**Background**

A university robotics laboratory studies how robots handle soft, irregular things such as fruit. It needs a three-finger soft pneumatic gripper that senses its own bending and touch. A small workshop builds it to order for such laboratories, about 10 a year. The workshop has a laser cutter, lathe, CNC mill and router, filament and resin printers, a casting bench and an electronics bench. Outside suppliers do circuit boards, sheet metal, machining and moulding.

**Goals**

- Hold objects 30 to 60 mm across, fingers pointing down.
- Lift 0.1 kg cradled from below and 0.05 kg pinched on upright sides, at a friction of 0.7.
- Pinch with straight fingertips as well as hook under an object.
- Open or close within 1 s.
- Report bend and touch on every finger, with the fingertip told apart from the rest.
- Let a damaged finger be changed with hand tools.

**Constraints**

- Mounts on a robot flange to ISO 9409-1-50-4-M6. Nothing can pass through the flange, so hoses and cables must leave beside it and run up the arm.
- No more than 200 mm from flange face to fingertip in any pose.
- Body, without fingers, hoses and cables, within a 75 mm circle.
- Mass up to 200 g.
- Air comes from a bench manifold with 16 separately regulated channels, 0 to 200 kPa.
- The bench supplies 12 V at up to 0.3 A and reads voltages from 0 to 5 V.
- Withstands a 100 N push by hand on the lower end of the body, and a 50 N knock on any finger's mounting from either side or along the radius.
- Each finger should last 10,000 grasps.
- Used indoors, in the dry, at room temperature.

# The design

**What the brief asks of a finger**

A pinch of 0.05 kg needs 0.49 N of friction: 0.49 / (3 × 0.7) = 0.23 N from each finger. Cradling 0.1 kg needs 0.98 N of lift. These forces are small. The hard part is reaching round a 60 mm object from a 75 mm body.

**1. Lean the fingers outward**

Fingers that hang straight would need their pads more than 30 mm from the axis. With 12.8 mm of core and pad behind that, the body would pass 85 mm across. I lean the roots 35° outward instead, with their shoulders 18.8 mm from the axis. Vented, with an assumed sag of 3° at each base slot, the tip pads stand on a circle of about 89 mm. Curled 54°, they close to about 25 mm.

The free length is 75 mm. A 60 mm ball touches the leaning pad about 13 mm from the shoulder, which leaves 62 mm to come round under it.

**2. Two air networks in each finger**

One network would bend all ten slots together. To stand the tip upright against the 35° lean, it would leave only the last 17 mm straight. With a separate base network of six slots, the last 39 mm stays straight for pinching, and a tip network of four slots adds the hook. Six networks use six of the 16 channels.

**3. A comb of chambers in silicone**

- The core is Shore A 40, 13 mm wide and 10.6 mm thick. Eleven chambers stand at 5.5 mm pitch, each 1.5 mm thick, 10.5 mm wide and 5.9 mm high.
- Slots 1 mm wide separate them, with 1.5 mm walls. The walls swell into the slots and push each other apart. The uncut floor keeps its length, so the finger curls toward the pad, and it is also the return spring.
- A soft pad (00-30, 2.2 mm) grips. A softer back skin (00-10, 1.6 mm) bridges the slots and carries the bend sensors.

I estimate a slot's blocked moment at 27 N mm at 200 kPa and 19 at 165 kPa, less 1.1 N mm for each degree of curl. The mean base slot is 47 mm from a contact near the tip.

- Cradle, 9° a slot: (27 − 9.9) / 47 = 0.36 N. With the tip 19° past upright, three fingers lift 3 × 0.36 × (sin 19° + 0.7 cos 19°) = 1.07 N.
- Pinch at 165 kPa, 5.8° a slot: (19 − 6.4) / 47 = 0.27 N, and 3 × 0.27 × 0.7 = 0.57 N.

The cradling load also puts 0.36 × 28 = 10 N mm on the first tip slot. Vented, that slot would bend back about 9°, so the tip network must be under pressure for a full load.

**4. Sensors that stretch with the rubber**

Wire or foil would stiffen the back. A trace in the skin lies 10.5 mm above the layer that keeps its length, so 9° at a slot stretches it by 10.5 × 0.157 = 1.6 mm. I write ionogel into the wet rubber instead.

- Two nested U-shaped traces lie in the skin. The short one turns at the end of the base network and the long one beyond the tip network, so their difference gives the tip's bend.
- Two more lie in the pad. One meanders under the first three tip chambers, the other under the solid end.

**5. Readout in the stem**

The gel has a high resistance, and long leads up the arm would pick up noise. Three four-channel boards, 31 × 16.5 mm, sit round the adapter's stem under tape and send out 0.4 to 3.7 V. They draw 3 × 37 = 111 mA. A cut corner lets each board in one way only.

**6. Hoses through the middle, out at the side**

Six 3.2 mm hoses rise in a six-sided bore, 10 mm across flats, and turn out under the flange. Where the bore is straight, the flats leave 2 mm of wall behind the board bays. Hoses outside the stem would cover the boards. A cable tie at the flange takes the pull of hoses and looms.

**7. Flat-cut carriers on a printed adapter**

A palm printed in one with the adapter would need support under three leaning seats, and a broken seat would scrap it all. I cut the palm from acrylic sheet. Each finger has an 8 mm carrier arm with a 3 mm seat plate, clamp plate and neck plate.

- The arm's foot sits in a groove of the hub with 0.2 mm play, which sets the finger to about 0.8°. Two M2.5 screws hold it.
- The finger's root is 13.2 mm thick. Standoffs stop the clamp at 12 mm, a 9 % squeeze, so the screws tighten on metal and not on rubber.

A 50 N outward knock acts 23.9 mm below the lower screw. That is 1.19 N m on the counterbored section, or about 32 MPa, against 65 for cast acrylic. The notch of the screw hole roughly doubles it, to about 60 MPa, which leaves almost nothing in hand.

**Making, at 10 a year**

- **Fingers (30):** cast straight in one pinned mould. Bonded halves would put a seam across every chamber. Sacrificial ink forms chambers, feeds and slots and is rinsed out. One pour would have no knit lines, but everything would have to be written before it set. I pour eleven links, each on the last while that is tacky, and cure them together.
- **Acrylic parts:** laser-cut. The arm is also drilled and counterbored through its edge. Arm, seat plate and neck plate are annealed before cement touches them.
- **Adapter:** printed solid in ABS, flange down. The mill skims the flange face and drills it.
- **Boards:** bought etched and assembled.
- **Bought:** 22-gauge needles with Luer hubs, Luer couplings, electrode needles, standoffs, inserts, screws, dowel, plugs, tape and ties.

**Assembly and service**

1. Press in the dowel, melt in the inserts, fit the boards, plug in the looms and draw the hoses through.
2. Bolt the adapter to the robot while a straight driver still reaches all four M6 screws.
3. Lock a Luer coupling on each air needle, push needles and electrodes into each root, clamp the root, and cement seat plate and neck plate to the arm.
4. Push the hoses on their barbs, slide each arm up its groove and screw it on.
5. Plug in and tie the leads, wind the tape and close the cable tie.

To change a finger, cut the cable tie and lead tie, open the tape, unplug the leads, undo two hub screws, draw the arm down with its hoses and pull these off. The new finger needs new ties and tape.

**Check against the brief**

- **Objects 30 to 60 mm:** met by reach; the tip pads span about 25 to 89 mm.
- **0.1 kg cradled, 0.05 kg pinched:** to be tested. The estimates, 1.07 N against 0.98 and 0.57 N against 0.49, leave little margin. The first is for a fruit about 34 mm across; under a 60 mm one the tip network has to hook, and that lift has still to be worked out. The second is for an object near 60 mm; at 30 mm the base curls about 8.5° a slot, and the pinch needs more than 165 kPa.
- **Pinch and hook:** met without load, by separate networks. A full pinch bends a vented tip back about 7° at its first slot (0.27 × 28 / 1.1), so the tip then needs some pressure to stay straight.
- **1 s stroke:** to be tested with the arm's full hose length; 0.9 s is planned.
- **Bend and touch, tip told apart:** provided by four traces a finger; calibration to be tested.
- **Finger change:** met, with hand tools.
- **Flange and routing:** met, with four M6 screws on a 50 mm circle, a 31.2 mm spigot for the 31.5 mm recess and a 6 mm dowel. Hoses and looms leave under the flange.
- **200 mm length:** met, about 177 mm at the longest.
- **75 mm body:** met, about 63 mm.
- **200 g:** estimated at 170 g, to be weighed. A finger is about 15 cm³ of rubber, or 16 g.
- **Air, supply and signals:** met on channels (6 of 16), current (111 of 300 mA) and voltage (0.4 to 3.7 V, within 0 to 5). Much more pressure would balloon the rubber, so the 200 kPa limit matters; the first fingers get a proof test.
- **100 N push:** to be tested. The weak place is the stem beside the hose exit, at an estimated 12 MPa across the print layers against 18.
- **50 N knock:** to be tested. Outward, the acrylic isn't shown to hold, with about 60 of 65 MPa at the lower screw hole, and the lower insert sees about 50 × 34.9 / 11 = 160 N of pull. Inward, only the cement holds the seat plate to its arm. Sideways, the arm's foot may reach 45 to 60 MPa locally. The outward and sideways knocks call for an arm thicker than 8 mm before release.
- **10,000 grasps:** to be tested. The ten knit lines of core and pad lie at the slots, where the rubber bends most. If they part early, core and pad must each be poured in one, with all gel and ink written before they set.
- **Indoors, dry, room temperature:** met by the materials; ABS and acrylic soften only near 100 °C. How warm the boards get under the tape, at 12 V × 37 mA = 0.44 W each, has to be measured.

design.py (build123d, millimetres) builds the pieces and their assembly, and ends with product, the parts list, where each made piece names the folder of its shop programs. Its other words: bodies: what moves as one, the first standing still; joins: how the copies of a body hold; joints: a tree, each at 0 in the pose drawn; flexible: thin and springy; couples: gears, screws, belts and cables; cables: drawn only; order: each copy with the way it comes from, and how far; show: about six seconds of the product at work; stands: false if it is held, hung or bolted down; mounted: what a wall, door or bench holds; prop: only held or worked on; hosted: borne by the machine named in part_of; part_of: the larger machine; yearly: how many are made in a year; spec: the ratings, loads, sizes and flows of such a product; drives: what moves each axis; tools: tool points with their payload. Part 1 of 2:

FILE: design.py
"""Three-finger soft pneumatic gripper with ionogel curvature and contact sensors.

Finger coordinates: x along the finger from the shoulder of its root, y across, z from the core's underside to the back.
"""
from itertools import pairwise, repeat
from math import cos, radians, sin, tan

from build123d import *


# ---------------------------------------------------------------- finger
# A finger is cast straight and back down in one pinned mould, with no glue. Three two-part silicones go in wet on wet;
# sensor gel and a sacrificial ink are written into them, and the ink is washed out of chambers, feeds and slots.
FREE_L, WIDTH = 75, 13
PAD_T, CORE_T, SKIN_T, SKIN_W = 2.2, 10.6, 1.6, 5.5
SHORE = {"back skin": "00-10", "core": "A 40", "pad": "00-30"}
CORE_EDGE, SKIN_EDGE, PAD_EDGE = 0.8, 0.5, 0.6
ROOT_L, ROOT_W, ROOT_R, ROOT_PAD_T = 12, 24.6, 2.5, 2.6
PITCH, BASE_CELLS, TIP_CELLS = 5.5, 6, 4  # slots; with the root's chamber: seven base and four tip chambers
CHAMBER_T, CHAMBER_W, CHAMBER_Z0, CHAMBER_Z1, CHAMBER_R = 1.5, 10.5, 3.4, 9.3, 0.8
SLOT_W, SLOT_Z = 1, 3.6
FEED_D, FEED_Y, FEED_Z = 1.3, 1.2, 1.4  # base feed at -y, tip feed at +y
NEUTRAL_Z = 0.9  # the layer of the floor that keeps its length under pressure
INLET_Y, INLET_Z, INLET_X, CROSSING_X = 4.7, 6, -8, 0.4
CELL_CURL = 9  # degrees a base cell at 140 kPa against the fruit
BASE_CURL, TIP_CURL = 135, 76  # degrees of a free finger at full pressure
CELLS = BASE_CELLS + TIP_CELLS
# A link has its chamber at x = 0 and runs from slot to slot. Its skin lies half a pitch further on, and bridges the slot unbroken.
REAR, FRONT = -PITCH / 2, PITCH / 2
END_L = FREE_L - (CELLS + 1) * PITCH
SKIN_X0, SKIN_SET = -3, 1

# ---------------------------------------------------------------- sensors
TRACE = 0.5  # side of a gel trace
CURVE_Y = {"short": 0.6, "long": 1.75}
TOUCH_Y = {"short": 3.4, "long": 5.1}
CURVE_TERMINAL_Y, CURVE_TERMINAL_Z = {"short": 8.4, "long": 10.1}, 8
RISER_X, LONG_CROSS_Z, TOUCH_TERMINAL_Z = -1.5, 9.4, 1.6
# The fine meander keeps 1.1 of rubber to the round tip, as the long trace does to the sides.
MEANDER_Y, FINE_Y, FINE_STEP, FINE_X0, FINE_WAVES, WIDE_WAVES = 0.8, 4.1, 1.05, 0.4, 5, 2
CURVE_TURN_X, TOUCH_TURN_X = {"short": 1.5, "long": 3}, -1.2
TERMINAL_D, TERMINAL_L = 1, 7
ELECTRODE_D, ELECTRODE_IN, SLEEVE_D, SLEEVE_L = 0.5, 7, 0.9, 1.5
PIERCE = 0.2  # a needle's hole is this much under its size, so the rubber seals on it with about 0.35 MPa
SKIN_Z, PAD_Z = CORE_T + SKIN_T / 2, -PAD_T / 2
TERMINAL_X = RISER_X - TRACE / 2
TERMINALS = [(side * CURVE_TERMINAL_Y[k], CURVE_TERMINAL_Z) for k in CURVE_Y for side in (1, -1)]
TERMINALS += [(side * TOUCH_Y[k], TOUCH_TERMINAL_Z) for k in TOUCH_Y for side in (1, -1)]
INLETS = {"base": (-INLET_Y, INLET_Z), "tip": (INLET_Y, INLET_Z)}
FEEDS = {"base": -FEED_Y, "tip": FEED_Y}

# ---------------------------------------------------------------- air fittings: Luer lock, ISO 80369-7
NEEDLE_D, NEEDLE_BORE, NEEDLE_L = 0.72, 0.41, 6.35  # 22 gauge
# Tapers at the standard's limits seat 4 to 6.5 deep; the palm leaves the collars room for all of that.
LUER_D, LUER_TAPER, LUER_L, LUER_IN, LUER_THREAD = 3.97, 0.06, 7.5, 5.3, 7.8
NOSE_D, NOSE_L, NEEDLE_HUB_D, NEEDLE_HUB_L, LUG_L = 3.2, 2, 6, 11, 1.5
RIB_D, RIB_T, RIB_L = 7.6, 0.7, 4
COLLAR_D, COLLAR_DEPTH, COLLAR_BACK = 9, 5.4, 1.2
BARB_D, BARB_STEM, BARB_BORE, BARB_L = 2.4, 1.8, 1.1, 4.5  # for tube of 1.6 bore
TUBE_D, LEAD_D, LOOM_D = 3.2, 0.8, 2
COUPLING_X = -ROOT_L - NEEDLE_HUB_L - (LUER_L - LUER_IN)
BARB_X = COUPLING_X - COLLAR_BACK - BARB_L

# ---------------------------------------------------------------- palm
FINGERS = {"rear": 90, "left": 210, "right": 330}
SEAT_R, SEAT_Z, SPLAY = 18.8, 75, 35
PLATE_T, ARM_T = 3, 8
STANDOFF_D, STANDOFF_L, STANDOFF_THREAD = 3.2, 12, 4.5
SQUEEZE = (CORE_T + ROOT_PAD_T - STANDOFF_L) / 2  # of the root by each plate, 9% in all
CLAMP_X, CLAMP_Y, CLAMP_W, CLAMP_HOLE, CLAMP_SCREW_L = -6, 13.3, 5.6, 2.4, 6
SEAT_X0, SEAT_X1 = -11.5, -3.2
TENON_X, TENON_L, TENON_PLAY = -7.5, 3.5, 0.3  # two-part acrylic cement fills the play
STRUT_Z0, STRUT_Z1, HEEL_Z, KNEE_Z, KNEE_R = 12, 17, 2, 0.5, 8
HUB_Z, HUB_H, HUB_FACE = 104, 19, 12
# Each arm's foot passes through its neck plate into a groove of the hub, which sets the finger to 0.8 degrees.
# Groove and slot are made to the sheet's measured thickness
GROOVE_R, GROOVE_H, GROOVE_PLAY = 11, 16.5, 0.2
NECK_PLATE_W, ARM_R, ARM_CORNER = 17, 19, 2.5
HUB_SCREW_Z, HUB_SCREW_HOLE, HUB_SCREW_L, HUB_SCREW_BORE, HUB_SCREW_GRIP = (5.5, 13.5), 2.9, 8, 5, 5
SEAT_PLATE_Z = CORE_T - SQUEEZE
CLAMP_PLATE_Z = -ROOT_PAD_T + SQUEEZE - PLATE_T

# ---------------------------------------------------------------- adapter; flange to ISO 9409-1-50-4-M6
ADAPTER_L, STEM_D, BORE_D = 75, 28, 11
BORE_AF = 10  # flats in the bore leave a floor behind every insert and bay
FLANGE_D, FLANGE_T, FLANGE_PCD, FLANGE_HOLE, FLANGE_SCREW_L = 63, 7, 50, 6.6, 16
SPIGOT_D, SPIGOT_H, SPIGOT_PLAY = 31.5, 3, 0.3
DOWEL_D, DOWEL_L, DOWEL_IN = 6, 10, 5
TUBE_RING, ELBOW_R, ELBOW_Z = 3.6, 13.5, 49.3
FUNNEL_D, FUNNEL_H, THROAT, THROAT_D = 5.5, 14, (4.4, 4.4, 4.5), 3.9  # the throat passes the lower insert
WAY_Z = 60  # past the upper plug's travel each way runs out, so a post of the stem stands at each side of the tubes
TAPE_W, TAPE_T = 38, 0.3
TIE_Y, TIE_Z, TIE_R, TIE_W, TIE_T, TIE_HEAD = 18.5, 64.5, 6.6, 2.5, 1, (5, 4.7, 3.6)
TIE_HOLE, TIE_PLAY = 4, 0.5
HUB_INSERT, BOARD_INSERT, INSERT_ROOM = (3.5, 3), (3, 2), 0.8  # outside diameter and length; room for the melt
WASHER_T, LEAD_IN = 1.6, 0.5
FLANGE_Z, BUNDLE_Z = ADAPTER_L - FLANGE_T, ELBOW_Z + ELBOW_R

# ---------------------------------------------------------------- readout, under the tape
BOARD_L, BOARD_W, BOARD_T, BOARD_CORNER, BOARD_HOLE = 31, 16.5, 1, 1, 2.2
BOARD_R, BOARD_Z, BAY_FLOOR, BAY_PLAY, LEDGE, END_LEDGE, BOSS_D = 9, 39.5, 7, 0.3, 0.8, 1.5, 5
BOARD_KEY = 2.5  # a cut corner lets the board into its bay one way only, with J2 toward the loom
RAMP_H, RAMP_W = 8, 8.2
SOCKET_W, SOCKET_L, SOCKET_H, SOCKET_WALL, PIN_PITCH = 10, 4.25, 2.9, 0.5, 1  # JST SH, 8 ways
SOCKET_SET, PLUG_L, PLUG_IN, PLUG_GRIP = 0.7, 5, 3, 0.03
SOCKET_Y = BOARD_L / 2 - SOCKET_SET - SOCKET_L / 2
PLUG_END = BOARD_L / 2 - SOCKET_SET + PLUG_L - PLUG_IN
PLUG_R = BOARD_R + BOARD_T + SOCKET_H / 2

# ---------------------------------------------------------------- harness
GEL_D, LEAD_BEND, LOOM_BEND, SLIGHT = 0.4, 4, 6, 0.045
BOW_R, BOW_LOW, BOW_HIGH = 15.5, -17, -4
# A small tie gathers each finger's contact leads under the palm.
LEAD_TIE_AT, LEAD_TIE_TURN, LEAD_TIE_EYE, LEAD_TIE_W, LEAD_TIE_T, LEAD_TIE_HEAD = (10.9, -2.8, -15.5), (45, 12), (4.2, 1.3), 1.8, 0.7, (3, 3.2, 2.8)
# By pin of the plug: the terminal, the lane (behind the electrode, height) in which its lead turns, and its colour.
LEADS = [(TERMINALS[3], (4.5, 10.4), "#8a93a8"), (TERMINALS[1], (3.4, 10.4), "#3550a0"), (TERMINALS[0], (2, 8), "#2f8a5a"), (TERMINALS[2], (1.5, 8), "#5a3a28"),
         (TERMINALS[6], (3, 1.6), "#e0b53a"), (TERMINALS[4], (3.8, 1.3), "#e88a30"), (TERMINALS[5], (4.4, 0.9), "#e0602a"), (TERMINALS[7], (5, 0.4), "#c0281e")]
LOOM_CORES = ["red", "black", "#8a93a8", "#e0b53a", "#e88a30", "#2f8a5a", "#3550a0", "#8a93a8"]  # by pin of J2
LOOM_CORE_D, LOOM_FAN, JACKET_FROM = 0.4, (1, 0.3, 0.12), 0.5  # the cores lie flat in the jacket, not twisted
LOOM_Y, LOOM_END = 45, 88
REAR_LOOM, FRONT_LOOM = (4.4, 15.8, 66.9), (5.2, 14.5, 64.9)  # where each joins the tubes
# Each loom's way round the stem, as radius, azimuth, height
REAR_WRAP, FRONT_WRAP = [(16.7, 48, 64.5)], [(18.7, -59, 64.5), (18, -22, 63.5), (17.5, 10, 62.5), (18, 44, 60.5)]

# ---------------------------------------------------------------- the fruit
BERRY, BERRY_CROWN = [(0, 0), (7.3, 2.2), (12.7, 8), (15.9, 17), (16.8, 26)], 12.5
SEPALS, SEPAL_R, SEPAL_NOTCH, SEPAL_T = 7, 14.5, 7, 0.7

LOW, HIGH = (Align.CENTER, Align.CENTER, Align.MIN), (Align.CENTER, Align.CENTER, Align.MAX)
STANDING = (Align.CENTER, Align.MIN)


# ================================================================ places
def station(k):
    """Link k in the grasp, at its chamber; the root is link 0, and slot k lies in front of link k."""
    place = Pos(PITCH, 0, 0)
    for slot in range(k):
        place *= Pos(FRONT, 0, NEUTRAL_Z) * Rot(0, CELL_CURL if slot < BASE_CELLS else 0, 0) * Pos(-REAR, 0, -NEUTRAL_Z)
    return place


SEAT = Pos(SEAT_R, 0, SEAT_Z - HUB_Z) * Rot(0, 90 - SPLAY, 0)


def side(azimuth):
    """x points out from the hub's axis; z = 0 is the hub's lower face."""
    return Pos(0, 0, HUB_Z) * Rot(0, 0, azimuth)


def facing(r, z):
    """z points out from the hub, y up."""
    return Plane.YZ.offset(r).location * Pos(0, z, 0)


def rearward(x, y, z):
    """z points out of the root's rear face."""
    return Pos(x, y, z) * Rot(0, -90, 0)


# ================================================================ sections and paths of the finger
def body_section():
    """Core and pad."""
    with BuildSketch() as s:
        with Locations((0, -PAD_T)):
            Rectangle(WIDTH, PAD_T + CORE_T, align=STANDING)
        fillet(s.vertices().group_by(Axis.Y)[-1], CORE_EDGE)
        fillet(s.vertices().group_by(Axis.Y)[0], PAD_EDGE)
    return s.sketch


def skin_section():
    with BuildSketch() as s:
        with Locations((0, CORE_T)):
            Rectangle(SKIN_W, SKIN_T, align=STANDING)
        fillet(s.vertices().group_by(Axis.Y)[-1], SKIN_EDGE)
    return s.sketch


def chamber_section(feed):
    """A chamber with the throat that opens it to one of the two feeds."""
    with BuildSketch() as s:
        with Locations((0, (CHAMBER_Z0 + CHAMBER_Z1) / 2)):
            RectangleRounded(CHAMBER_W, CHAMBER_Z1 - CHAMBER_Z0, CHAMBER_R)
        with Locations((feed, FEED_Z)):
            Rectangle(FEED_D, CHAMBER_Z0, align=STANDING)
    return s.sketch


def slot_section():
    """The slot between two chambers, up to the skin."""
    with BuildSketch() as s:
        with Locations((0, SLOT_Z + SLOT_W / 2)):
            Circle(SLOT_W / 2)
            Rectangle(SLOT_W, CORE_T - SLOT_Z - SLOT_W / 2, align=STANDING)
    return s.sketch


def tongue(length, width):
    """A strip from x = 0 that ends in a half circle."""
    with BuildSketch() as s:
        Rectangle(length - width / 2, width, align=(Align.MIN, Align.CENTER))
        with Locations((length - width / 2, 0)):
            Circle(width / 2)
    return s.sketch


def square_wave(x0, step, levels):
    """Crossings one step apart, from each level to the next."""
    return [(x0 + k * step, y) for k, pair in enumerate(pairwise(levels)) for y in pair]


def in_skin(reach, turns=False):
    y, x = CURVE_Y[reach], CURVE_TURN_X[reach] if turns else PITCH
    return [(0, y, SKIN_Z), (x, y, SKIN_Z), *([(x, 0, SKIN_Z)] if turns else [])]


def in_pad(reach, corners=(), turns=False):
    y = TOUCH_Y[reach]
    return [(u, v, PAD_Z) for u, v in [(REAR, y), *corners, *([] if turns else [(FRONT, y)])]]


def from_terminal(riser, x):
    """Across the root through the corners (y, z), then along the finger to x."""
    return [*((RISER_X, y, z) for y, z in riser), (x, *riser[-1])]


def up_to_skin(reach):
    """It rises at the shoulder, clear of the skin's round end."""
    return [*from_terminal(CURVE_RISERS[reach], 0), *((x, CURVE_Y[reach], SKIN_Z) for x in (0, 2 * PITCH))]


WIDE_STEP = PITCH / WIDE_WAVES / 2
WIDE_MEANDER = square_wave(REAR + WIDE_STEP / 2, WIDE_STEP, [TOUCH_Y["short"], *[MEANDER_Y, TOUCH_Y["short"]] * WIDE_WAVES])
FINE_MEANDER = square_wave(FINE_X0, FINE_STEP, [TOUCH_Y["long"], *[MEANDER_Y, FINE_Y] * FINE_WAVES, 0])
CURVE_RISERS = {
    "short": [(CURVE_TERMINAL_Y["short"], CURVE_TERMINAL_Z), (CURVE_Y["short"], CURVE_TERMINAL_Z)],
    "long": [(CURVE_TERMINAL_Y["long"], CURVE_TERMINAL_Z), (CURVE_TERMINAL_Y["long"], LONG_CROSS_Z), (CURVE_Y["long"], LONG_CROSS_Z)]}
# The +y half of each gel trace in each kind of link. The -y half is its mirror image, and they meet where the trace turns.
TRACES = {
    "root": {("curvature", k): up_to_skin(k) for k in CURVE_Y}
    | {("contact", k): from_terminal([(y, TOUCH_TERMINAL_Z), (y, PAD_Z)], PITCH + FRONT) for k, y in TOUCH_Y.items()},
    "base cell": {("curvature", k): in_skin(k) for k in CURVE_Y} | {("contact", k): in_pad(k) for k in TOUCH_Y},
    "last base cell": {("curvature", k): in_skin(k, turns=k == "short") for k in CURVE_Y} | {("contact", k): in_pad(k) for k in TOUCH_Y},
    "tip cell": {("curvature", "long"): in_skin("long"), ("contact", "short"): in_pad("short", WIDE_MEANDER), ("contact", "long"): in_pad("long")},
    "end": {("curvature", "long"): in_skin("long", turns=True), ("contact", "long"): in_pad("long", FINE_MEANDER, turns=True),
            ("contact", "short"): in_pad("short", [(TOUCH_TURN_X, TOUCH_Y["short"]), (TOUCH_TURN_X, 0)], turns=True)}}
AIR_CROSSING = [(CROSSING_X, INLET_Y, INLET_Z), (CROSSING_X, FEED_Y, INLET_Z), (CROSSING_X, FEED_Y, FEED_Z)]
# For each kind of link: the x of its chamber, the network that this opens to, where each feed starts and ends, and the x of its slots.
AIRWAYS = {
    "root": (PITCH, "base", {k: (CROSSING_X, PITCH + FRONT) for k in FEEDS}, [PITCH + FRONT]),
    "base cell": (0, "base", {k: (REAR, FRONT) for k in FEEDS}, [REAR, FRONT]),
    "last base cell": (0, "base", {"base": (REAR, 0), "tip": (REAR, FRONT)}, [REAR, FRONT]),
    "tip cell": (0, "tip", {"tip": (REAR, FRONT)}, [REAR, FRONT]),
    "end": (0, "tip", {"tip": (REAR, 0)}, [REAR])}
LINKS = ["root", *["base cell"] * (BASE_CELLS - 1), "last base cell", *["tip cell"] * (TIP_CELLS - 1), "end"]


def ducts(paths, width):
    """Square ducts along paths, and their mirror images."""
    with BuildPart() as p:
        for path in paths:
            for a, b in pairwise(map(Vector, path)):
                with Locations((a + b) / 2):
                    Box(*(abs(run) + width for run in b - a))
        mirror(about=Plane.XZ)
    return p.part


def hollows(kind):
    """What the two inks keep free in a link: chamber, feeds, slots and gel traces."""
    chamber_x, network, feeds, slots = AIRWAYS[kind]
    with BuildPart() as p:
        extrude(Plane.YZ.offset(chamber_x) * chamber_section(FEEDS[network]), CHAMBER_T / 2, both=True)
        for name, (start, end) in feeds.items():
            with Locations(Plane.YZ.offset(start)), Locations((FEEDS[name], FEED_Z)):
                Cylinder(FEED_D / 2, end - start, align=LOW)
        for x in slots:
            extrude(Pos(x, 0, 0) * (Plane.XZ * slot_section()), WIDTH, both=True)
        add(ducts(TRACES[kind].values(), TRACE))
    return p.part


# ================================================================ finger; hollow=False gives the outside that the mould forms
def make_finger_root(hollow=True):
    with BuildPart() as p:
        with BuildSketch(Plane.XY.offset(-ROOT_PAD_T)):
            with Locations((-ROOT_L / 2, 0)):
                RectangleRounded(ROOT_L, ROOT_W, ROOT_R)
            # The standoffs lie in two notches, which set the root square in its clamp
            with Locations((CLAMP_X, CLAMP_Y), (CLAMP_X, -CLAMP_Y)):
                Circle(STANDOFF_D / 2, mode=Mode.SUBTRACT)
        extrude(amount=ROOT_PAD_T + CORE_T)
        extrude(Plane.YZ * body_section(), PITCH + FRONT)
        extrude(Pos(2 * PITCH, 0, CORE_T) * Rot(0, 0, 180) * tongue(2 * PITCH - SKIN_X0, SKIN_W), SKIN_T)
        fillet([e for e in p.edges().group_by(Axis.Z)[-1] if e.center().X < 2 * PITCH - SKIN_EDGE], SKIN_EDGE)
        if hollow:
            add([hollows("root"), ducts([AIR_CROSSING], FEED_D)], mode=Mode.SUBTRACT)
            for places, room, x0, x1, needle in ((INLETS.values(), FEED_D, INLET_X, CROSSING_X, NEEDLE_D),
                                                 (TERMINALS, TERMINAL_D, TERMINAL_X - TERMINAL_L, TERMINAL_X, ELECTRODE_D)):
                with Locations(Plane.YZ.offset(x0)), Locations(*places):
                    Cylinder(room / 2, x1 - x0, align=LOW, mode=Mode.SUBTRACT)
                    Cylinder((needle - PIERCE) / 2, ROOT_L + x0, align=HIGH, mode=Mode.SUBTRACT)
    return p.part


def finger_cell(kind, hollow=True):
    with BuildPart() as p:
        extrude(Plane.YZ.offset(REAR) * body_section(), PITCH)
        extrude(Plane.YZ * skin_section(), PITCH)
        if hollow:
            add(hollows(kind), mode=Mode.SUBTRACT)
    return p.part


def make_finger_base_cell(hollow=True):
    """A chamber on the base feed. The tip feed passes under it."""
    return finger_cell("base cell", hollow)


def make_finger_last_base_cell(hollow=True):
    """The base feed ends in it, and the short curvature trace turns."""
    return finger_cell("last base cell", hollow)


def make_finger_tip_cell(hollow=True):
    """A chamber on the tip feed, over the short contact sensor's meander."""
    return finger_cell("tip cell", hollow)


def make_finger_end(hollow=True):
    """The last chamber and the solid tip, over the long contact sensor's meander."""
    with BuildPart() as p:
        extrude(Pos(REAR, 0, -PAD_T) * tongue(END_L - REAR, WIDTH), PAD_T + CORE_T)
        for level, radius in ((-1, CORE_EDGE), (0, PAD_EDGE)):
            fillet([e for e in p.edges().group_by(Axis.Z)[level] if e.center().X > 0], radius)
        extrude(Pos(0, 0, CORE_T) * tongue(END_L - SKIN_SET, SKIN_W), SKIN_T)
        fillet([e for e in p.edges().group_by(Axis.Z)[-1] if e.center().X > SKIN_EDGE], SKIN_EDGE)
        if hollow:
            add(hollows("end"), mode=Mode.SUBTRACT)
    return p.part


# ================================================================ what goes into the root
def make_gel_terminal():
    with BuildPart() as p:
        Cylinder(TERMINAL_D / 2, TERMINAL_L, align=LOW)
        with Locations((0, 0, TERMINAL_L)):
            Hole(ELECTRODE_D / 2, ELECTRODE_IN - (ROOT_L + TERMINAL_X - TERMINAL_L))
    return p.part


def make_electrode():
    with BuildPart() as p:
        Cylinder(ELECTRODE_D / 2, ELECTRODE_IN, align=HIGH)
        Cylinder(SLEEVE_D / 2, SLEEVE_L, align=LOW)
    return p.part


def luer_r(run):
    return (LUER_D + LUER_TAPER * run) / 2


def make_air_needle():
    top, floor = NEEDLE_HUB_L, NEEDLE_HUB_L - LUER_L
    with BuildPart() as p:
        with BuildSketch(Plane.XZ):
            Polygon((NEEDLE_BORE / 2, -NEEDLE_L), (NEEDLE_D / 2, -NEEDLE_L), (NEEDLE_D / 2, 0), (NOSE_D / 2, 0),
                    (NEEDLE_HUB_D / 2, NOSE_L), (NEEDLE_HUB_D / 2, top - LUG_L), (LUER_THREAD / 2, top - LUG_L), (LUER_THREAD / 2, top),
                    (luer_r(LUER_IN), top), (luer_r(LUER_IN - LUER_L), floor), (NEEDLE_BORE / 2, NOSE_L), align=None)
        revolve(axis=Axis.Z)
        with Locations((0, 0, NOSE_L)), PolarLocations(NEEDLE_HUB_D / 2, 4, start_angle=45):
            Box(RIB_D - NEEDLE_HUB_D, RIB_T, RIB_L, align=LOW)
    return p.part


def make_luer_coupling():
    top = COLLAR_BACK + BARB_L
    with BuildPart() as p:
        with BuildSketch(Plane.XZ):
            Polygon((BARB_BORE / 2, -LUER_L), (luer_r(0), -LUER_L), (luer_r(LUER_L), 0), (LUER_THREAD / 2, 0),
                    (LUER_THREAD / 2, -COLLAR_DEPTH), (COLLAR_D / 2, -COLLAR_DEPTH), (COLLAR_D / 2, COLLAR_BACK - LEAD_IN),
                    (COLLAR_D / 2 - LEAD_IN, COLLAR_BACK), (BARB_STEM / 2, COLLAR_BACK), (BARB_STEM / 2, top - BARB_D),
                    (BARB_D / 2, top - BARB_D), (BARB_STEM / 2 - 0.1, top), (BARB_BORE / 2, top), align=None)
        revolve(axis=Axis.Z)
    return p.part


# ================================================================ palm
def make_neck_plate():
    """Straddles the arm's foot and steadies it on the hub's face."""
    with BuildPart() as p:
        with BuildSketch():
            with Locations((0, HUB_H / 2)):
                RectangleRounded(NECK_PLATE_W, HUB_H, LEAD_IN)
            Rectangle(ARM_T + GROOVE_PLAY, GROOVE_H, align=STANDING, mode=Mode.SUBTRACT)
        extrude(amount=PLATE_T)
    return p.part


def make_carrier_arm():
    """Foot, knee and strut in one. x points out from the hub's axis and y up from its lower face."""
    def on_seat(x, z):
        point = (SEAT * Pos(x, 0, z)).position
        return point.X, point.Z

    lip = HUB_FACE + PLATE_T
    lap, tenon0, tenon1 = SEAT_PLATE_Z + PLATE_T, TENON_X - TENON_L / 2, TENON_X + TENON_L / 2
    toe = [(SEAT_X0 - TENON_PLAY, STRUT_Z0), (SEAT_X0 - TENON_PLAY, lap), (tenon0, lap), (tenon0, CORE_T), (tenon1, CORE_T),
           (tenon1, lap), (SEAT_X1, lap), (SEAT_X1, STRUT_Z1), (SEAT_X0, STRUT_Z1)]
    with BuildPart() as p:
        with BuildSketch() as s:
            Polygon((ARM_R, HUB_H), (lip, HUB_H), (lip, GROOVE_H), (GROOVE_R, GROOVE_H), (GROOVE_R, HEEL_Z),
                    *[on_seat(*q) for q in toe], (ARM_R, KNEE_Z), align=None)
            for corner, radius in (((ARM_R, HUB_H), ARM_CORNER), (on_seat(SEAT_X1, STRUT_Z1), ARM_CORNER), ((ARM_R, KNEE_Z), KNEE_R),
                                   ((GROOVE_R, GROOVE_H), LEAD_IN)):
                fillet(s.vertices().sort_by_distance((*corner, 0))[0], radius)
        extrude(amount=ARM_T / 2, both=True)
        with Locations(*[Plane.YZ.offset(ARM_R).location * Pos(z, 0, 0) for z in HUB_SCREW_Z]):
            CounterBoreHole(HUB_SCREW_HOLE / 2, HUB_SCREW_BORE / 2, ARM_R - GROOVE_R - HUB_SCREW_GRIP, ARM_R - GROOVE_R)
    return p.part


def make_seat_plate():
    with BuildPart() as p:
        with BuildSketch():
            with Locations(((SEAT_X0 + SEAT_X1) / 2, 0)):
                RectangleRounded(SEAT_X1 - SEAT_X0, 2 * CLAMP_Y + CLAMP_W, CLAMP_W / 2)
            with Locations((TENON_X, 0)):
                Rectangle(TENON_L + TENON_PLAY, ARM_T + TENON_PLAY, mode=Mode.SUBTRACT)
            with Locations((CLAMP_X, CLAMP_Y), (CLAMP_X, -CLAMP_Y)):
                Circle(CLAMP_HOLE / 2, mode=Mode.SUBTRACT)
        extrude(amount=PLATE_T)
    return p.part


def make_clamp_plate():
    with BuildPart() as p:
        with BuildSketch():
            SlotCenterToCenter(2 * CLAMP_Y, CLAMP_W, rotation=90)
            with Locations((0, CLAMP_Y), (0, -CLAMP_Y)):
                Circle(CLAMP_HOLE / 2, mode=Mode.SUBTRACT)
        extrude(amount=PLATE_T)
    return p.part


# ================================================================ adapter and readout
def ring_place(way):
    """Where a finger's tube lies in the bore."""
    return TUBE_RING * cos(radians(30)), way * TUBE_RING * sin(radians(30))


def bore_section():
    with BuildSketch() as s:
        Circle(BORE_D / 2)
        RegularPolygon(BORE_AF / 2, 6, major_radius=False, mode=Mode.INTERSECT)
    return s.sketch


def keyed_outline(width, length, key):
    """A rectangle with its corner at -x, -y cut off."""
    with BuildSketch() as s:
        Rectangle(width, length)
        chamfer(s.vertices().sort_by_distance((-width, -length, 0))[0], key)
    return s.sketch


def make_adapter():
    bay_w, way_w = BOARD_W + 2 * BAY_PLAY, SOCKET_W + 4 * BAY_PLAY
    bay_l, way_floor = BOARD_L + 2 * BAY_PLAY, BOARD_R + BOARD_T - BAY_PLAY
    run_out = STEM_D / 2 + LEAD_IN - way_floor
    with BuildPart() as p:
        with BuildSketch():
            RegularPolygon(HUB_FACE, 6, major_radius=False)
        extrude(amount=HUB_H)
        chamfer(p.edges().group_by(Axis.Z)[0], LEAD_IN)
        with Locations((0, 0, HUB_H)):
            Cylinder(STEM_D / 2, FLANGE_Z - HUB_H, align=LOW)
        # The tubes' way: up the bore and out to the rear under the flange.
        extrude(bore_section(), ELBOW_Z, mode=Mode.SUBTRACT)
        revolve(Pos(0, 0, ELBOW_Z) * bore_section(), Axis((0, ELBOW_R, ELBOW_Z), (-1, 0, 0)), 90, mode=Mode.SUBTRACT)
        extrude(Pos(0, ELBOW_R, BUNDLE_Z) * (Plane.XZ * bore_section()), ELBOW_R - STEM_D / 2, mode=Mode.SUBTRACT)
        with BuildSketch(Plane.XZ):
            r, top = (SPIGOT_D - SPIGOT_PLAY) / 2, ADAPTER_L + SPIGOT_H
            Polygon((0, FLANGE_Z), (FLANGE_D / 2 - LEAD_IN, FLANGE_Z), (FLANGE_D / 2, FLANGE_Z + LEAD_IN), (FLANGE_D / 2, ADAPTER_L - LEAD_IN),
                    (FLANGE_D / 2 - LEAD_IN, ADAPTER_L), (r, ADAPTER_L), (r, top - LEAD_IN), (r - LEAD_IN, top), (0, top), align=None)
        revolve(axis=Axis.Z)
        with Locations((0, 0, ADAPTER_L)):
            with PolarLocations(FLANGE_PCD / 2, 4, start_angle=45):
                Hole(FLANGE_HOLE / 2, FLANGE_T)
            with Locations((0, FLANGE_PCD / 2)):
                Hole(DOWEL_D / 2, DOWEL_IN)
            with Locations((TIE_R, TIE_Y), (-TIE_R, TIE_Y)):
                Hole(TIE_HOLE / 2, FLANGE_T)
        # The tie that takes the pull of tubes and looms lies over a bridge between its two holes.
        with BuildSketch(Plane.XZ.offset(-TIE_Y).shift_origin((0, TIE_Y, TIE_Z))):
            with Locations((0, FLANGE_Z + LEAD_IN - TIE_Z)):
                Rectangle(2 * TIE_R, FLANGE_T, align=STANDING)
            Circle(TIE_R, mode=Mode.SUBTRACT)
        extrude(amount=TIE_W / 2 + TIE_PLAY, both=True, mode=Mode.SUBTRACT)
        for azimuth in FINGERS.values():
            turn, bay = Rot(0, 0, azimuth), Rot(0, 0, azimuth + 60)
            for way in (1, -1):
                barb = (SEAT * Pos(BARB_X, way * INLET_Y, INLET_Z)).position
                throat = Pos(THROAT[0], way * THROAT[1], THROAT[2])
                for place, d in ((Pos(barb.X + LEAD_IN, barb.Y, 0), FUNNEL_D), (throat, THROAT_D), (Pos(*ring_place(way), FUNNEL_H), TUBE_D)):
                    with BuildSketch(turn * place):
                        Circle(d / 2)
                loft(ruled=True, mode=Mode.SUBTRACT)
            # The arm slides up its groove to the end; the groove's mouth is flared.
            with BuildSketch(turn * facing(GROOVE_R, 0)):
                half = (ARM_T + GROOVE_PLAY) / 2
                Polygon((0, 0), (half + LEAD_IN, 0), (half, HEEL_Z), (half, GROOVE_H), (0, GROOVE_H), align=None)
                mirror(about=Plane.YZ)
            extrude(amount=HUB_FACE - GROOVE_R, mode=Mode.SUBTRACT)
            with Locations(*[turn * facing(GROOVE_R, z) for z in HUB_SCREW_Z]):
                Hole(HUB_INSERT[0] / 2, HUB_INSERT[1] + INSERT_ROOM)
            # The board's bay, with a ledge all round, a boss, and ways for plugs and leads.
            extrude(bay * facing(BOARD_R, BOARD_Z) * keyed_outline(bay_w, bay_l, BOARD_KEY), STEM_D / 2, mode=Mode.SUBTRACT)
            with BuildSketch(bay * facing(BAY_FLOOR, BOARD_Z)):
                add(keyed_outline(bay_w - 2 * LEDGE, bay_l - 2 * END_LEDGE, END_LEDGE))
                Circle(BOSS_D / 2, mode=Mode.SUBTRACT)
            extrude(amount=BOARD_R - BAY_FLOOR, mode=Mode.SUBTRACT)
            with Locations(bay * facing(BOARD_R, BOARD_Z)):
                Hole(BOARD_INSERT[0] / 2, BOARD_INSERT[1] + INSERT_ROOM)
            with BuildSketch(bay * Plane.XZ.location):
                Polygon((way_floor, HUB_H), (way_floor + run_out, HUB_H), (way_floor + run_out, WAY_Z + run_out), (way_floor, WAY_Z), align=None)
            extrude(amount=way_w / 2, both=True, mode=Mode.SUBTRACT)
            with BuildSketch(bay * Plane.XZ.location):
                Polygon((HUB_FACE, HUB_H - RAMP_H), (STEM_D, HUB_H - RAMP_H), (STEM_D, BOARD_Z), (way_floor, BOARD_Z), (way_floor, HUB_H), align=None)
            extrude(amount=RAMP_W / 2, both=True, mode=Mode.SUBTRACT)
    return p.part


def make_tape_wrap():
    with BuildPart() as p:
        Cylinder(STEM_D / 2 + TAPE_T, TAPE_W, align=LOW)
        Hole(STEM_D / 2)
    return p.part


def make_readout_board():
    with BuildPart() as p:
        with BuildSketch():
            RectangleRounded(BOARD_W, BOARD_L, BOARD_CORNER)
            add(keyed_outline(BOARD_W, BOARD_L, BOARD_KEY), mode=Mode.INTERSECT)
            Circle(BOARD_HOLE / 2, mode=Mode.SUBTRACT)
        extrude(amount=BOARD_T)
    return p.part


def make_socket():
    """Its mouth looks along +y."""
    with BuildPart() as p:
        Box(SOCKET_W, SOCKET_L, SOCKET_H, align=LOW)
        with Locations((0, (SOCKET_L - PLUG_IN) / 2, SOCKET_H / 2)):
            Box(SOCKET_W - 2 * SOCKET_WALL, PLUG_IN, SOCKET_H - 2 * SOCKET_WALL, mode=Mode.SUBTRACT)
    return p.part


def make_plug():
    with BuildPart() as p:
        with Locations((0, SOCKET_L / 2 - PLUG_IN + PLUG_L / 2, SOCKET_H / 2)):
            Box(SOCKET_W - 2 * SOCKET_WALL + PLUG_GRIP, PLUG_L, SOCKET_H - 2 * SOCKET_WALL + PLUG_GRIP)
    return p.part


# ================================================================ standard parts and the fruit
def make_screw(d, length, head_d, head_h, key=None):
    """A cap head with a hexagon socket, or a pan head with a cross recess if no key is given."""
    with BuildPart() as p:
        with BuildSketch(Plane.XZ):
            with BuildLine():
                rim, crown = (head_d / 2, head_h * (0.9 if key else 0.4)), (head_d * (0.45 if key else 0.3), head_h)
                Polyline(crown, (0, head_h), (0, -length), (0.4 * d, -length), (d / 2, 0.1 * d - length), (d / 2, 0), (head_d / 2, 0), rim)
                RadiusArc(crown, rim, head_d * (0.1 if key else 0.6))
            make_face()
        revolve(axis=Axis.Z)
        with BuildSketch(Plane.XY.offset(head_h)):
            if key:
                RegularPolygon(key / 2, 6, major_radius=False)
            else:
                Rectangle(d, d / 4)
                Rectangle(d / 4, d)
        extrude(amount=-0.6 * head_h, mode=Mode.SUBTRACT)
    return p.part


def make_standoff():
    with BuildPart() as p:
        Cylinder(STANDOFF_D / 2, STANDOFF_L, align=LOW)
        with Locations((0, 0, STANDOFF_L), Rot(180, 0, 0)):
            Hole(1, STANDOFF_THREAD)
    return p.part


def make_ring(bore, outside, height, align):
    with BuildPart() as p:
        Cylinder(outside / 2, height, align=align)
        Hole(bore / 2)
    return p.part


def make_dowel():
    with BuildPart() as p:
        Cylinder(DOWEL_D / 2, DOWEL_L, align=LOW)
        chamfer(p.edges().filter_by(GeomType.CIRCLE), DOWEL_D / 10)
    return p.part


def make_cable_tie():
    """Closed round a bundle that runs along y, with its tail cut off."""
    with BuildPart() as p:
        with BuildSketch(Plane.XZ):
            for r, mode in ((TIE_R + TIE_T, Mode.ADD), (TIE_R, Mode.SUBTRACT)):
                Circle(r, mode=mode)
                Rectangle(r, r, align=(Align.MAX, Align.MAX), mode=mode)
        extrude(amount=TIE_W / 2, both=True)
        with Locations((-TIE_R - TIE_T / 2, 0, -TIE_R)):
            Box(*TIE_HEAD, align=HIGH)
    return p.part


def make_lead_tie():
    """Closed round four leads that run along x; its head hangs under them."""
    with BuildPart() as p:
        with BuildSketch(Plane.YZ):
            SlotOverall(*(size + 2 * LEAD_TIE_T for size in LEAD_TIE_EYE))
            SlotOverall(*LEAD_TIE_EYE, mode=Mode.SUBTRACT)
        extrude(amount=LEAD_TIE_W / 2, both=True)
        with Locations((0, 0, -(LEAD_TIE_EYE[1] + LEAD_TIE_T) / 2)):
            Box(*LEAD_TIE_HEAD, align=HIGH)
        fillet(p.edges().group_by(Axis.Z)[0], LEAD_TIE_T)
    return p.part


def make_strawberry():
    widest, top = BERRY[-1]
    with BuildPart() as p:
        with BuildSketch(Plane.XY.offset(top)):
            Polygon(*[Vector(SEPAL_NOTCH if k % 2 else SEPAL_R, 0).rotate(Axis.Z, 180 * k / SEPALS) for k in range(2 * SEPALS)], align=None)
        extrude(amount=widest)
        with BuildSketch(Plane.XZ.shift_origin((0, 0, top))):
            Ellipse(widest + SEPAL_T, BERRY_CROWN + SEPAL_T)
            split(bisect_by=Plane.YZ)
        revolve(axis=Axis.Z, mode=Mode.INTERSECT)
        with BuildSketch(Plane.XZ):
            with BuildLine():
                Spline(BERRY, tangents=((1, 0), (0, 1)))
                EllipticalCenterArc((0, top), widest, BERRY_CROWN)
                Line((0, top + BERRY_CROWN), BERRY[0])
            make_face()
        revolve(axis=Axis.Z)
    return p.part


SEATS = [side(azimuth) * SEAT for azimuth in FINGERS.values()]
SIDES = [side(azimuth) for azimuth in FINGERS.values()]
BAYS = [side(azimuth + 60) for azimuth in FINGERS.values()]
BOARDS = [bay * facing(BOARD_R, BOARD_Z) for bay in BAYS]
SOCKETS = [board * Rot(0, 0, turn) * Pos(0, SOCKET_Y, BOARD_T) for board in BOARDS for turn in (180, 0)]
POSTS = [seat * Pos(CLAMP_X, y, SEAT_PLATE_Z) for seat in SEATS for y in (CLAMP_Y, -CLAMP_Y)]
LINK_PLACES = [[seat, *(seat * station(k) for k in range(1, CELLS + 1))] for seat in SEATS]
PLACES = {kind: [at for finger in LINK_PLACES for at, its in zip(finger, LINKS) if its == kind] for kind in TRACES}
BOLTS = [side(45 + 90 * k) * Pos(FLANGE_PCD / 2, 0, FLANGE_Z) * Rot(180, 0, 0) for k in range(4)]

if __name__ == "__main__":
    def copies(piece, places):
        return [place * piece for place in places]

    assembly = Compound(children=[
        side(0) * make_adapter(),  # Adapter-1
        side(0) * Pos(0, 0, HUB_H) * make_tape_wrap(),  # Tape wrap-1
        side(0) * Pos(0, FLANGE_PCD / 2, ADAPTER_L - DOWEL_IN) * make_dowel(),  # Dowel-1
        side(0) * Pos(0, TIE_Y, TIE_Z) * make_cable_tie(),  # Cable tie-1
        *copies(make_ring(6.4, 12, WASHER_T, LOW), BOLTS),  # Flange washer
        *copies(make_screw(6, FLANGE_SCREW_L, 10, 6, key=5), [at * Pos(0, 0, WASHER_T) for at in BOLTS]),  # Flange screw
        *copies(make_ring(2.5, *HUB_INSERT, HIGH), [at * facing(GROOVE_R, z) for at in SIDES for z in HUB_SCREW_Z]),  # Hub insert
        *copies(make_ring(2, *BOARD_INSERT, HIGH), BOARDS),  # Board insert
        *copies(make_readout_board(), BOARDS),  # Readout board
        *copies(make_screw(2, 3, 4, 1.6), [at * Pos(0, 0, BOARD_T) for at in BOARDS]),  # Board screw
        *copies(make_socket(), SOCKETS),  # Socket
        *copies(make_plug(), SOCKETS),  # Plug
        *copies(make_neck_plate(), [at * facing(HUB_FACE, 0) for at in SIDES]),  # Neck plate
        *copies(make_carrier_arm(), [at * Rot(90, 0, 0) for at in SIDES]),  # Carrier arm
        *copies(make_screw(2.5, HUB_SCREW_L, 4.5, 2.5, key=2), [at * facing(GROOVE_R + HUB_SCREW_GRIP, z) for at in SIDES for z in HUB_SCREW_Z]),  # Hub screw
        *copies(make_seat_plate(), [at * Pos(0, 0, SEAT_PLATE_Z) for at in SEATS]),  # Seat plate
        *copies(make_clamp_plate(), [at * Pos(CLAMP_X, 0, CLAMP_PLATE_Z) for at in SEATS]),  # Clamp plate
        *copies(make_standoff(), [at * Pos(0, 0, -STANDOFF_L) for at in POSTS]),  # Standoff
        *copies(make_screw(2, CLAMP_SCREW_L, 4, 1.6), [at * Pos(0, 0, PLATE_T) for at in POSTS]),  # Seat screw
        *copies(make_screw(2, CLAMP_SCREW_L, 4, 1.6), [at * Rot(180, 0, 0) * Pos(0, 0, STANDOFF_L + PLATE_T) for at in POSTS]),  # Clamp screw
        *copies(make_finger_root(), PLACES["root"]),  # Finger root
        *copies(make_finger_base_cell(), PLACES["base cell"]),  # Finger base cell
        *copies(make_finger_last_base_cell(), PLACES["last base cell"]),  # Finger last base cell
        *copies(make_finger_tip_cell(), PLACES["tip cell"]),  # Finger tip cell
        *copies(make_finger_end(), PLACES["end"]),  # Finger end
        *copies(make_gel_terminal(), [at * rearward(TERMINAL_X, *place) for at in SEATS for place in TERMINALS]),  # Gel terminal
        *copies(make_electrode(), [at * rearward(-ROOT_L, *place) for at in SEATS for place in TERMINALS]),  # Electrode
        *copies(make_air_needle(), [at * rearward(-ROOT_L, *place) for at in SEATS for place in INLETS.values()]),  # Air needle
        *copies(make_luer_coupling(), [at * rearward(COUPLING_X, *place) for at in SEATS for place in INLETS.values()]),  # Luer coupling
        *copies(make_lead_tie(), [at * Pos(*LEAD_TIE_AT) * Rot(0, 0, LEAD_TIE_TURN[0]) * Rot(0, LEAD_TIE_TURN[1], 0) for at in BAYS]),  # Lead tie
        Location() * make_strawberry(),  # Toy strawberry-1
    ])


# ================================================================ the product
def point(place, *xyz):
    return [round(v, 3) for v in (place * Pos(*xyz)).position]


def way(place, *xyz):
    return [round(v, 5) for v in (place * Pos(*xyz)).position - place.position]


def share(piece, finger, count):
    """The copies of a piece that belong to one finger."""
    return [f"{piece}-{finger * count + k + 1}" for k in range(count)]


def link(finger, k):
    return f"{list(FINGERS)[finger]} cell {k}" if k else "frame"


bodies, joins, joints, couples, drives, flows, tools = {"frame": []}, [], [], [], [], [], []
order, fitting = [{"put": ["Adapter-1"]}, {"put": ["Dowel-1"], "from": [0, 0, 1], "travel": 10}], []
joins.append(["Dowel-1", "Adapter-1", "press"])
# Six slots give the base 135 degrees from straight, four give the tip 76, each in under a second.
# The base's blocked force at the fingertip, 0.35 N at 165 kPa and 0.5 N at 200, is this moment at a mean slot;
# a drive's torque is the sum over its slots. The tip has the same chambers and is rated alike, as an estimate.
# The core is the return spring too, and takes 1.1 N mm of a slot's moment for each degree of curl.
SLOT_RATED, SLOT_PEAK, STROKE_SECONDS = 0.019, 0.027, 0.9
NETWORKS = {"base": (range(1, BASE_CELLS + 1), [-CELL_CURL, BASE_CURL / BASE_CELLS - CELL_CURL]),
            "tip": (range(BASE_CELLS + 1, CELLS + 1), [0, TIP_CURL / TIP_CELLS])}
# Pinched on upright sides at 165 kPa: 0.27 N a finger lift 0.57 N.
CRADLED_KG, PINCHED_KG = 0.1, 0.05

for f, (name, seat) in enumerate(zip(FINGERS, SEATS)):
    n, places = f + 1, LINK_PLACES[f]
    row = [copy for kind in TRACES for copy in share(f"Finger {kind}", f, LINKS.count(kind))]
    bodies |= {link(f, k): [row[k]] for k in range(1, CELLS + 1)}
    joins += [[later, earlier, "overmould"] for earlier, later in pairwise(row)]
    for network, (slots, travel) in NETWORKS.items():
        axis = f"{name} {network}"
        for k in slots:
            joint = axis if k == slots[0] else f"{axis} network's common curl, slot {k}"
            joints.append({"name": joint, "type": "hinge", "on": link(f, k - 1), "moves": link(f, k), "at": point(places[k], REAR, 0, NEUTRAL_Z),
                           "axis": way(seat, 0, 1, 0), "range": travel, "flexes": row[k]})
            if k != slots[0]:
                couples.append({"follows": joint, "drive": axis, "ratio": 1, "between": [row[k], row[k - 1]]})
        drives.append({"joint": axis, "by": [row[slots[0] - 1], row[slots[0]]], "rated": round(SLOT_RATED * len(slots), 3),
                       "peak": round(SLOT_PEAK * len(slots), 3), "speed": round((travel[1] - travel[0]) / STROKE_SECONDS)})
        flows.append({"of": "air", "bar": 2, "bore": 0.4, "in": point(seat, BARB_X + 1, *INLETS[network]), "out": point(places[slots[-1]], 0, 0, INLET_Z)})
    tools.append({"on": row[-1], "at": point(places[-1], END_L / 2, 0, -PAD_T), "payload_kg": round(CRADLED_KG / len(FINGERS), 3)})

    root, needles, electrodes = row[0], share("Air needle", f, 2), share("Electrode", f, len(TERMINALS))
    couplings, terminals = share("Luer coupling", f, 2), share("Gel terminal", f, len(TERMINALS))
    sockets, plugs, board = share("Socket", f, 2), share("Plug", f, 2), f"Readout board-{n}"
    joins += [[root, k, "overmould"] for k in terminals]
    joins += [[k, root, "press"] for k in needles + electrodes]
    joins += [[f"{plate} plate-{n}", f"Carrier arm-{n}", "glue"] for plate in ("Seat", "Neck")]  # annealed first, two hours at 80 C
    joins += [[a, b, "press"] for a, b in zip(couplings, needles)]  # a Luer taper, drawn home by its collar's thread
    joins += [[k, "Adapter-1", "press"] for k in [*share("Hub insert", f, 2), f"Board insert-{n}"]]  # knurled and melted in
    joins += [[k, board, "solder"] for k in sockets]
    joins += [[a, b, "press"] for a, b in zip(plugs, sockets)]  # held by their contacts and friction lock

    back, out, across = way(seat, 0, 0, 1), way(SIDES[f], 1, 0, 0), way(BAYS[f], 1, 0, 0)
    behind, under = way(seat, -1, 0, 0), way(seat, 0, 0, -1)
    lead_plug, loom_plug = ({"put": [k], "path": [[0, 0, up * (PLUG_IN + 0.3)], way(BAYS[f], 15, 0, 0)]} for k, up in zip(plugs, (-1, 1)))
    order += [
        {"put": share("Hub insert", f, 2), "from": out, "travel": 8},
        {"put": [f"Board insert-{n}"], "from": across, "travel": 12},
        {"group": f"{name} readout", "steps": [{"put": [board]}, {"put": sockets, "from": across, "travel": 6}]},
        {"put": [f"@{name} readout"], "from": across, "travel": 15},
        {"put": [f"Board screw-{n}"], "from": across, "travel": 12},
        loom_plug]
    fitting += [
        # Each coupling is locked on its needle while both can be gripped all round.
        *[{"group": f"{name} {network} inlet", "steps": [{"put": [needle]}, {"put": [coupling], "from": behind, "travel": 12}]}
          for network, needle, coupling in zip(INLETS, needles, couplings)],
        {"group": f"{name} finger", "steps": [
            {"put": terminals},
            {"put": [root], "from": behind, "travel": 12},
            *[{"put": [k], "from": way(at, 1, 0, 0), "travel": 8} for k, at in zip(row[1:], places[1:])],
            {"put": electrodes, "from": behind, "travel": 12},
            *[{"put": [f"@{name} {network} inlet"], "from": behind, "travel": 12} for network in INLETS],
            {"put": [f"Seat plate-{n}"], "from": back, "travel": 10},
            {"put": share("Standoff", f, 2), "from": under, "travel": 16},
            {"put": share("Seat screw", f, 2), "from": back, "travel": 10},
            {"put": [f"Clamp plate-{n}"], "from": under, "travel": 8},
            {"put": share("Clamp screw", f, 2), "from": under, "travel": 10},
            {"put": [f"Carrier arm-{n}"], "from": back, "travel": 12},
            {"put": [f"Neck plate-{n}"], "from": way(SIDES[f], -1, 0, 0), "travel": 6}]},
        # Its two tubes are pushed on the barbs, and drawn back from the flange as the arm goes up its groove.
        {"put": [f"@{name} finger"], "path": [way(SIDES[f], 0, 0, -4), way(SIDES[f], 50, 0, 0)]},
        {"put": share("Hub screw", f, 2), "from": out, "travel": 16},
        lead_plug,
        {"put": [f"Lead tie-{n}"], "in_place": "tied"}]

# The tubes are drawn through the adapter on a pull wire, and the tie is laid in open. The adapter is bolted to the
# robot before the fingers go on, so that a straight driver reaches all four screws; later an L-key takes it off whole.
order += [*[{"put": share(piece, 0, len(BOLTS)), "from": [0, 0, -1], "travel": 25} for piece in ("Flange washer", "Flange screw")],
          *fitting,
          {"put": ["Tape wrap-1"], "in_place": "wound"}, {"put": ["Cable tie-1"], "in_place": "tied"},
          {"put": ["Toy strawberry-1"], "from": [0, -1, 0], "travel": 60}]
joins += [["Tape wrap-1", "Adapter-1", "glue"], ["Cable tie-1", "Adapter-1", "tie"]]


def cable(d, finish, corners, radii):
    """A cable through corners (body, point), each rounded by its radius, or as widely as its neighbours allow."""
    legs = [b[1] - a[1] for a, b in pairwise(corners)]
    turns = [0, *(tan(radians(a.get_angle(b)) / 2) for a, b in pairwise(legs)), 0]
    through = [(*corners[0], legs[0])]
    for k, ((body, corner), wanted) in enumerate(zip(corners[1:-1], radii)):
        if turns[k + 1] < SLIGHT:
            through.append((body, corner, legs[k].normalized() + legs[k + 1].normalized()))
            continue
        radius = min(wanted, *(0.98 * legs[j].length / (turns[j] + turns[j + 1]) for j in (k, k + 1)))
        through += [(body, corner + leg.normalized() * reach * radius * turns[k + 1], leg) for leg, reach in ((legs[k], -1), (legs[k + 1], 1))]
    through.append((*corners[-1], legs[-1]))
    return {"d": d, "finish": finish, "through": [[body, [round(v, 3) for v in at], [round(v, 4) for v in to.normalized()]] for body, at, to in through]}


def on(place, points, body="frame"):
    return [(body, (place * Pos(*q)).position) for q in points]


def gel_trace(f, sensor):
    """One sensor: out along +y from its terminal, and back the same way along -y."""
    def half(hand):
        out = []
        for k, (kind, place) in enumerate(zip(LINKS, LINK_PLACES[f])):
            if path := TRACES[kind].get(sensor):
                start, *corners, end = map(Vector, path)
                step = Vector(TRACE, 0, 0)
                points = [start + step] if k else [start - 2 * step, start]
                points += [*corners, end - step] if end.Y else corners
                out += on(place, [(q.X, hand * q.Y, q.Z) for q in points], link(f, k))
        return out

    return cable(GEL_D, "#e8806e plastic", half(1) + half(-1)[::-1], repeat(TRACE / 2))


def lead(f, pin):
    """From an electrode, round the needle hubs, up the hub's flat to the board's plug."""
    (y, z), (lane_x, lane_z), colour = LEADS[pin]
    across, tail = (pin - 3.5) * PIN_PITCH, -ROOT_L - SLEEVE_L
    points = on(SEATS[f], [(tail, y, z)])
    if z == TOUCH_TERMINAL_Z:
        points += on(SEATS[f], [(tail - lane_x, y, lane_z)]) + on(BAYS[f], [(BOW_R, across, BOW_LOW)])
    elif y < 0:
        points += on(SEATS[f], [(tail - lane_x, y, lane_z), (tail - lane_x, ROOT_W / 2, lane_z)])
    else:
        points += on(SEATS[f], [(tail - lane_x, y, lane_z)])
    flat = HUB_FACE + LEAD_D
    rise = [(BOW_R, BOW_HIGH), (flat, HUB_H - 2 * RAMP_H), (flat, HUB_H - RAMP_H), (PLUG_R, HUB_H - 2), (PLUG_R, BOARD_Z - PLUG_END)]
    return cable(LEAD_D, f"{colour} plastic", points + on(BAYS[f], [(r, across, h) for r, h in rise]), repeat(LEAD_BEND))


def along_arm(x, z):
    """Out from under the flange and up beside the arm's wrist: the corners, and this lane's radius."""
    depth = BUNDLE_Z - z
    return on(side(0), [(x, LOOM_Y + depth, z), (x, LOOM_Y + depth, LOOM_END)]), ELBOW_R + depth


def tube(f, network):
    """From a coupling's barb, up the bore, out at the rear and on along the arm."""
    y, z = INLETS[network]
    ring = on(SIDES[f], [(*ring_place(y / INLET_Y), FUNNEL_H - 2)])
    x, depth = ring[0][1].X, ring[0][1].Y
    barb = on(SEATS[f], [(COUPLING_X - COLLAR_BACK, y, z), (BARB_X - BARB_D, y, z)])
    away, radius = along_arm(x, BUNDLE_Z - depth)
    return cable(TUBE_D, "#c9cbe6 silicone rubber", barb + ring + on(side(0), [(x, depth, BUNDLE_Z - depth)]) + away, (ELBOW_R, ELBOW_R, ELBOW_R - depth, radius))


def loom(f):
    """A board's eight cores, from their pins into one jacket, which goes round the stem and leaves beside the tubes."""
    front = list(FINGERS)[f] == "left"
    x, y, z = FRONT_LOOM if front else REAR_LOOM
    corners = on(BAYS[f], [(PLUG_R, 0, BOARD_Z + PLUG_END), (PLUG_R, 0, WAY_Z)])
    hand = 1 if front or corners[0][1].X > 0 else -1
    corners += on(side(0), [(hand * r * cos(radians(a)), r * sin(radians(a)), h) for r, a, h in (FRONT_WRAP if front else REAR_WRAP)])
    away, radius = along_arm(hand * x, z)
    radii = [*repeat(LOOM_BEND, len(corners)), radius]
    corners += on(side(0), [(hand * x, y, z)]) + away
    pitch = Vector(way(BAYS[f], 0, -PIN_PITCH, 0))
    cores = [cable(LOOM_CORE_D, f"{colour} plastic",
                   [(body, at + pitch * (pin - 3.5) * LOOM_FAN[min(k, 2)]) for k, (body, at) in enumerate(corners)], radii)
             for pin, colour in enumerate(LOOM_CORES)]
    mouth = corners[1][1] + (corners[2][1] - corners[1][1]) * JACKET_FROM
    return [*cores, cable(LOOM_D, "#3a3f45 plastic", [("frame", mouth), *corners[2:]], radii[1:])]


# Supply, sensors and stop. Manifold, acquisition unit and a floating 12 V source, limited to 0.3 A, stand on the bench.
# Air: six regulators, 0 to 200 kPa, each by its own 3.2 x 1.6 tube, coupling and needle to one network.
#   The arm's emergency stop opens a dump valve at the manifold, which vents all six and drops the load
# 12 V, 37 mA a board: by the board's loom to J2; a resistor drops it to the LM2917s' 7.6 V.
#   A loom has eight cores of 32 gauge. J2: 1 12 V, 2 its return, 3 and 8 signal ground, 4 to 7 the outputs.
# +-1.2 V, 7 mA a board: from a diode string on the board, for the TLV2362 oscillators.
# Each gel trace: two terminals, two electrodes and two 28-gauge leads to J1, as an oscillator's timing resistor;
#   its 0.4 to 3.7 V leaves by J2 and the loom. J1: 1-4 long and 2-3 short curvature, 5-8 long and 6-7 short contact.
# The tape holds the leads and the tie the tubes and looms; a coupling meets the hub before its needle can draw out.
cables = [*(gel_trace(f, sensor) for f in range(3) for sensor in TRACES["root"]),
          *(lead(f, pin) for f in range(3) for pin in range(len(LEADS))),
          *(tube(f, network) for f in range(3) for network in INLETS),
          *(wire for f in range(3) for wire in loom(f))]


def made(name, material, finish):
    return {name: {"folder": name.lower().replace(" ", "_"), "material": material, "finish": finish}}


def pose(base, tip, seconds):
    return {"move": {f"{name} {network}": angle for name in FINGERS for network, angle in (("base", base), ("tip", tip))}, "seconds": seconds}


pieces = made("Adapter", "ABS", "black plastic") | made("Readout board", "FR4", "green plastic")
for name in ("Neck plate", "Carrier arm", "Seat plate", "Clamp plate"):
    pieces |= made(name, "acrylic", "clear")
for kind in TRACES:
    pieces |= made(f"Finger {kind}", "silicone", "#e9e1dc silicone rubber")

VENTED = 3 - CELL_CURL
# A hand on the neck, and a knock on a finger's seat from each side.
loads = [{"on": "Adapter-1", "newtons": 100, "way": [0, -1, 0], "at": point(side(0), 0, HUB_FACE, HUB_H / 2)},
         *({"on": f"Seat plate-{f + 1}", "newtons": 50, "way": way(SIDES[f], *knock), "at": point(SEATS[f], CLAMP_X, 0, SEAT_PLATE_Z)}
           for f, knock in enumerate(((1, 0, 0), (-1, 0, 0), (0, 1, 0))))]

product = {
    "name": "Three-finger soft pneumatic gripper with ionogel sensors",
    "yearly": 10,
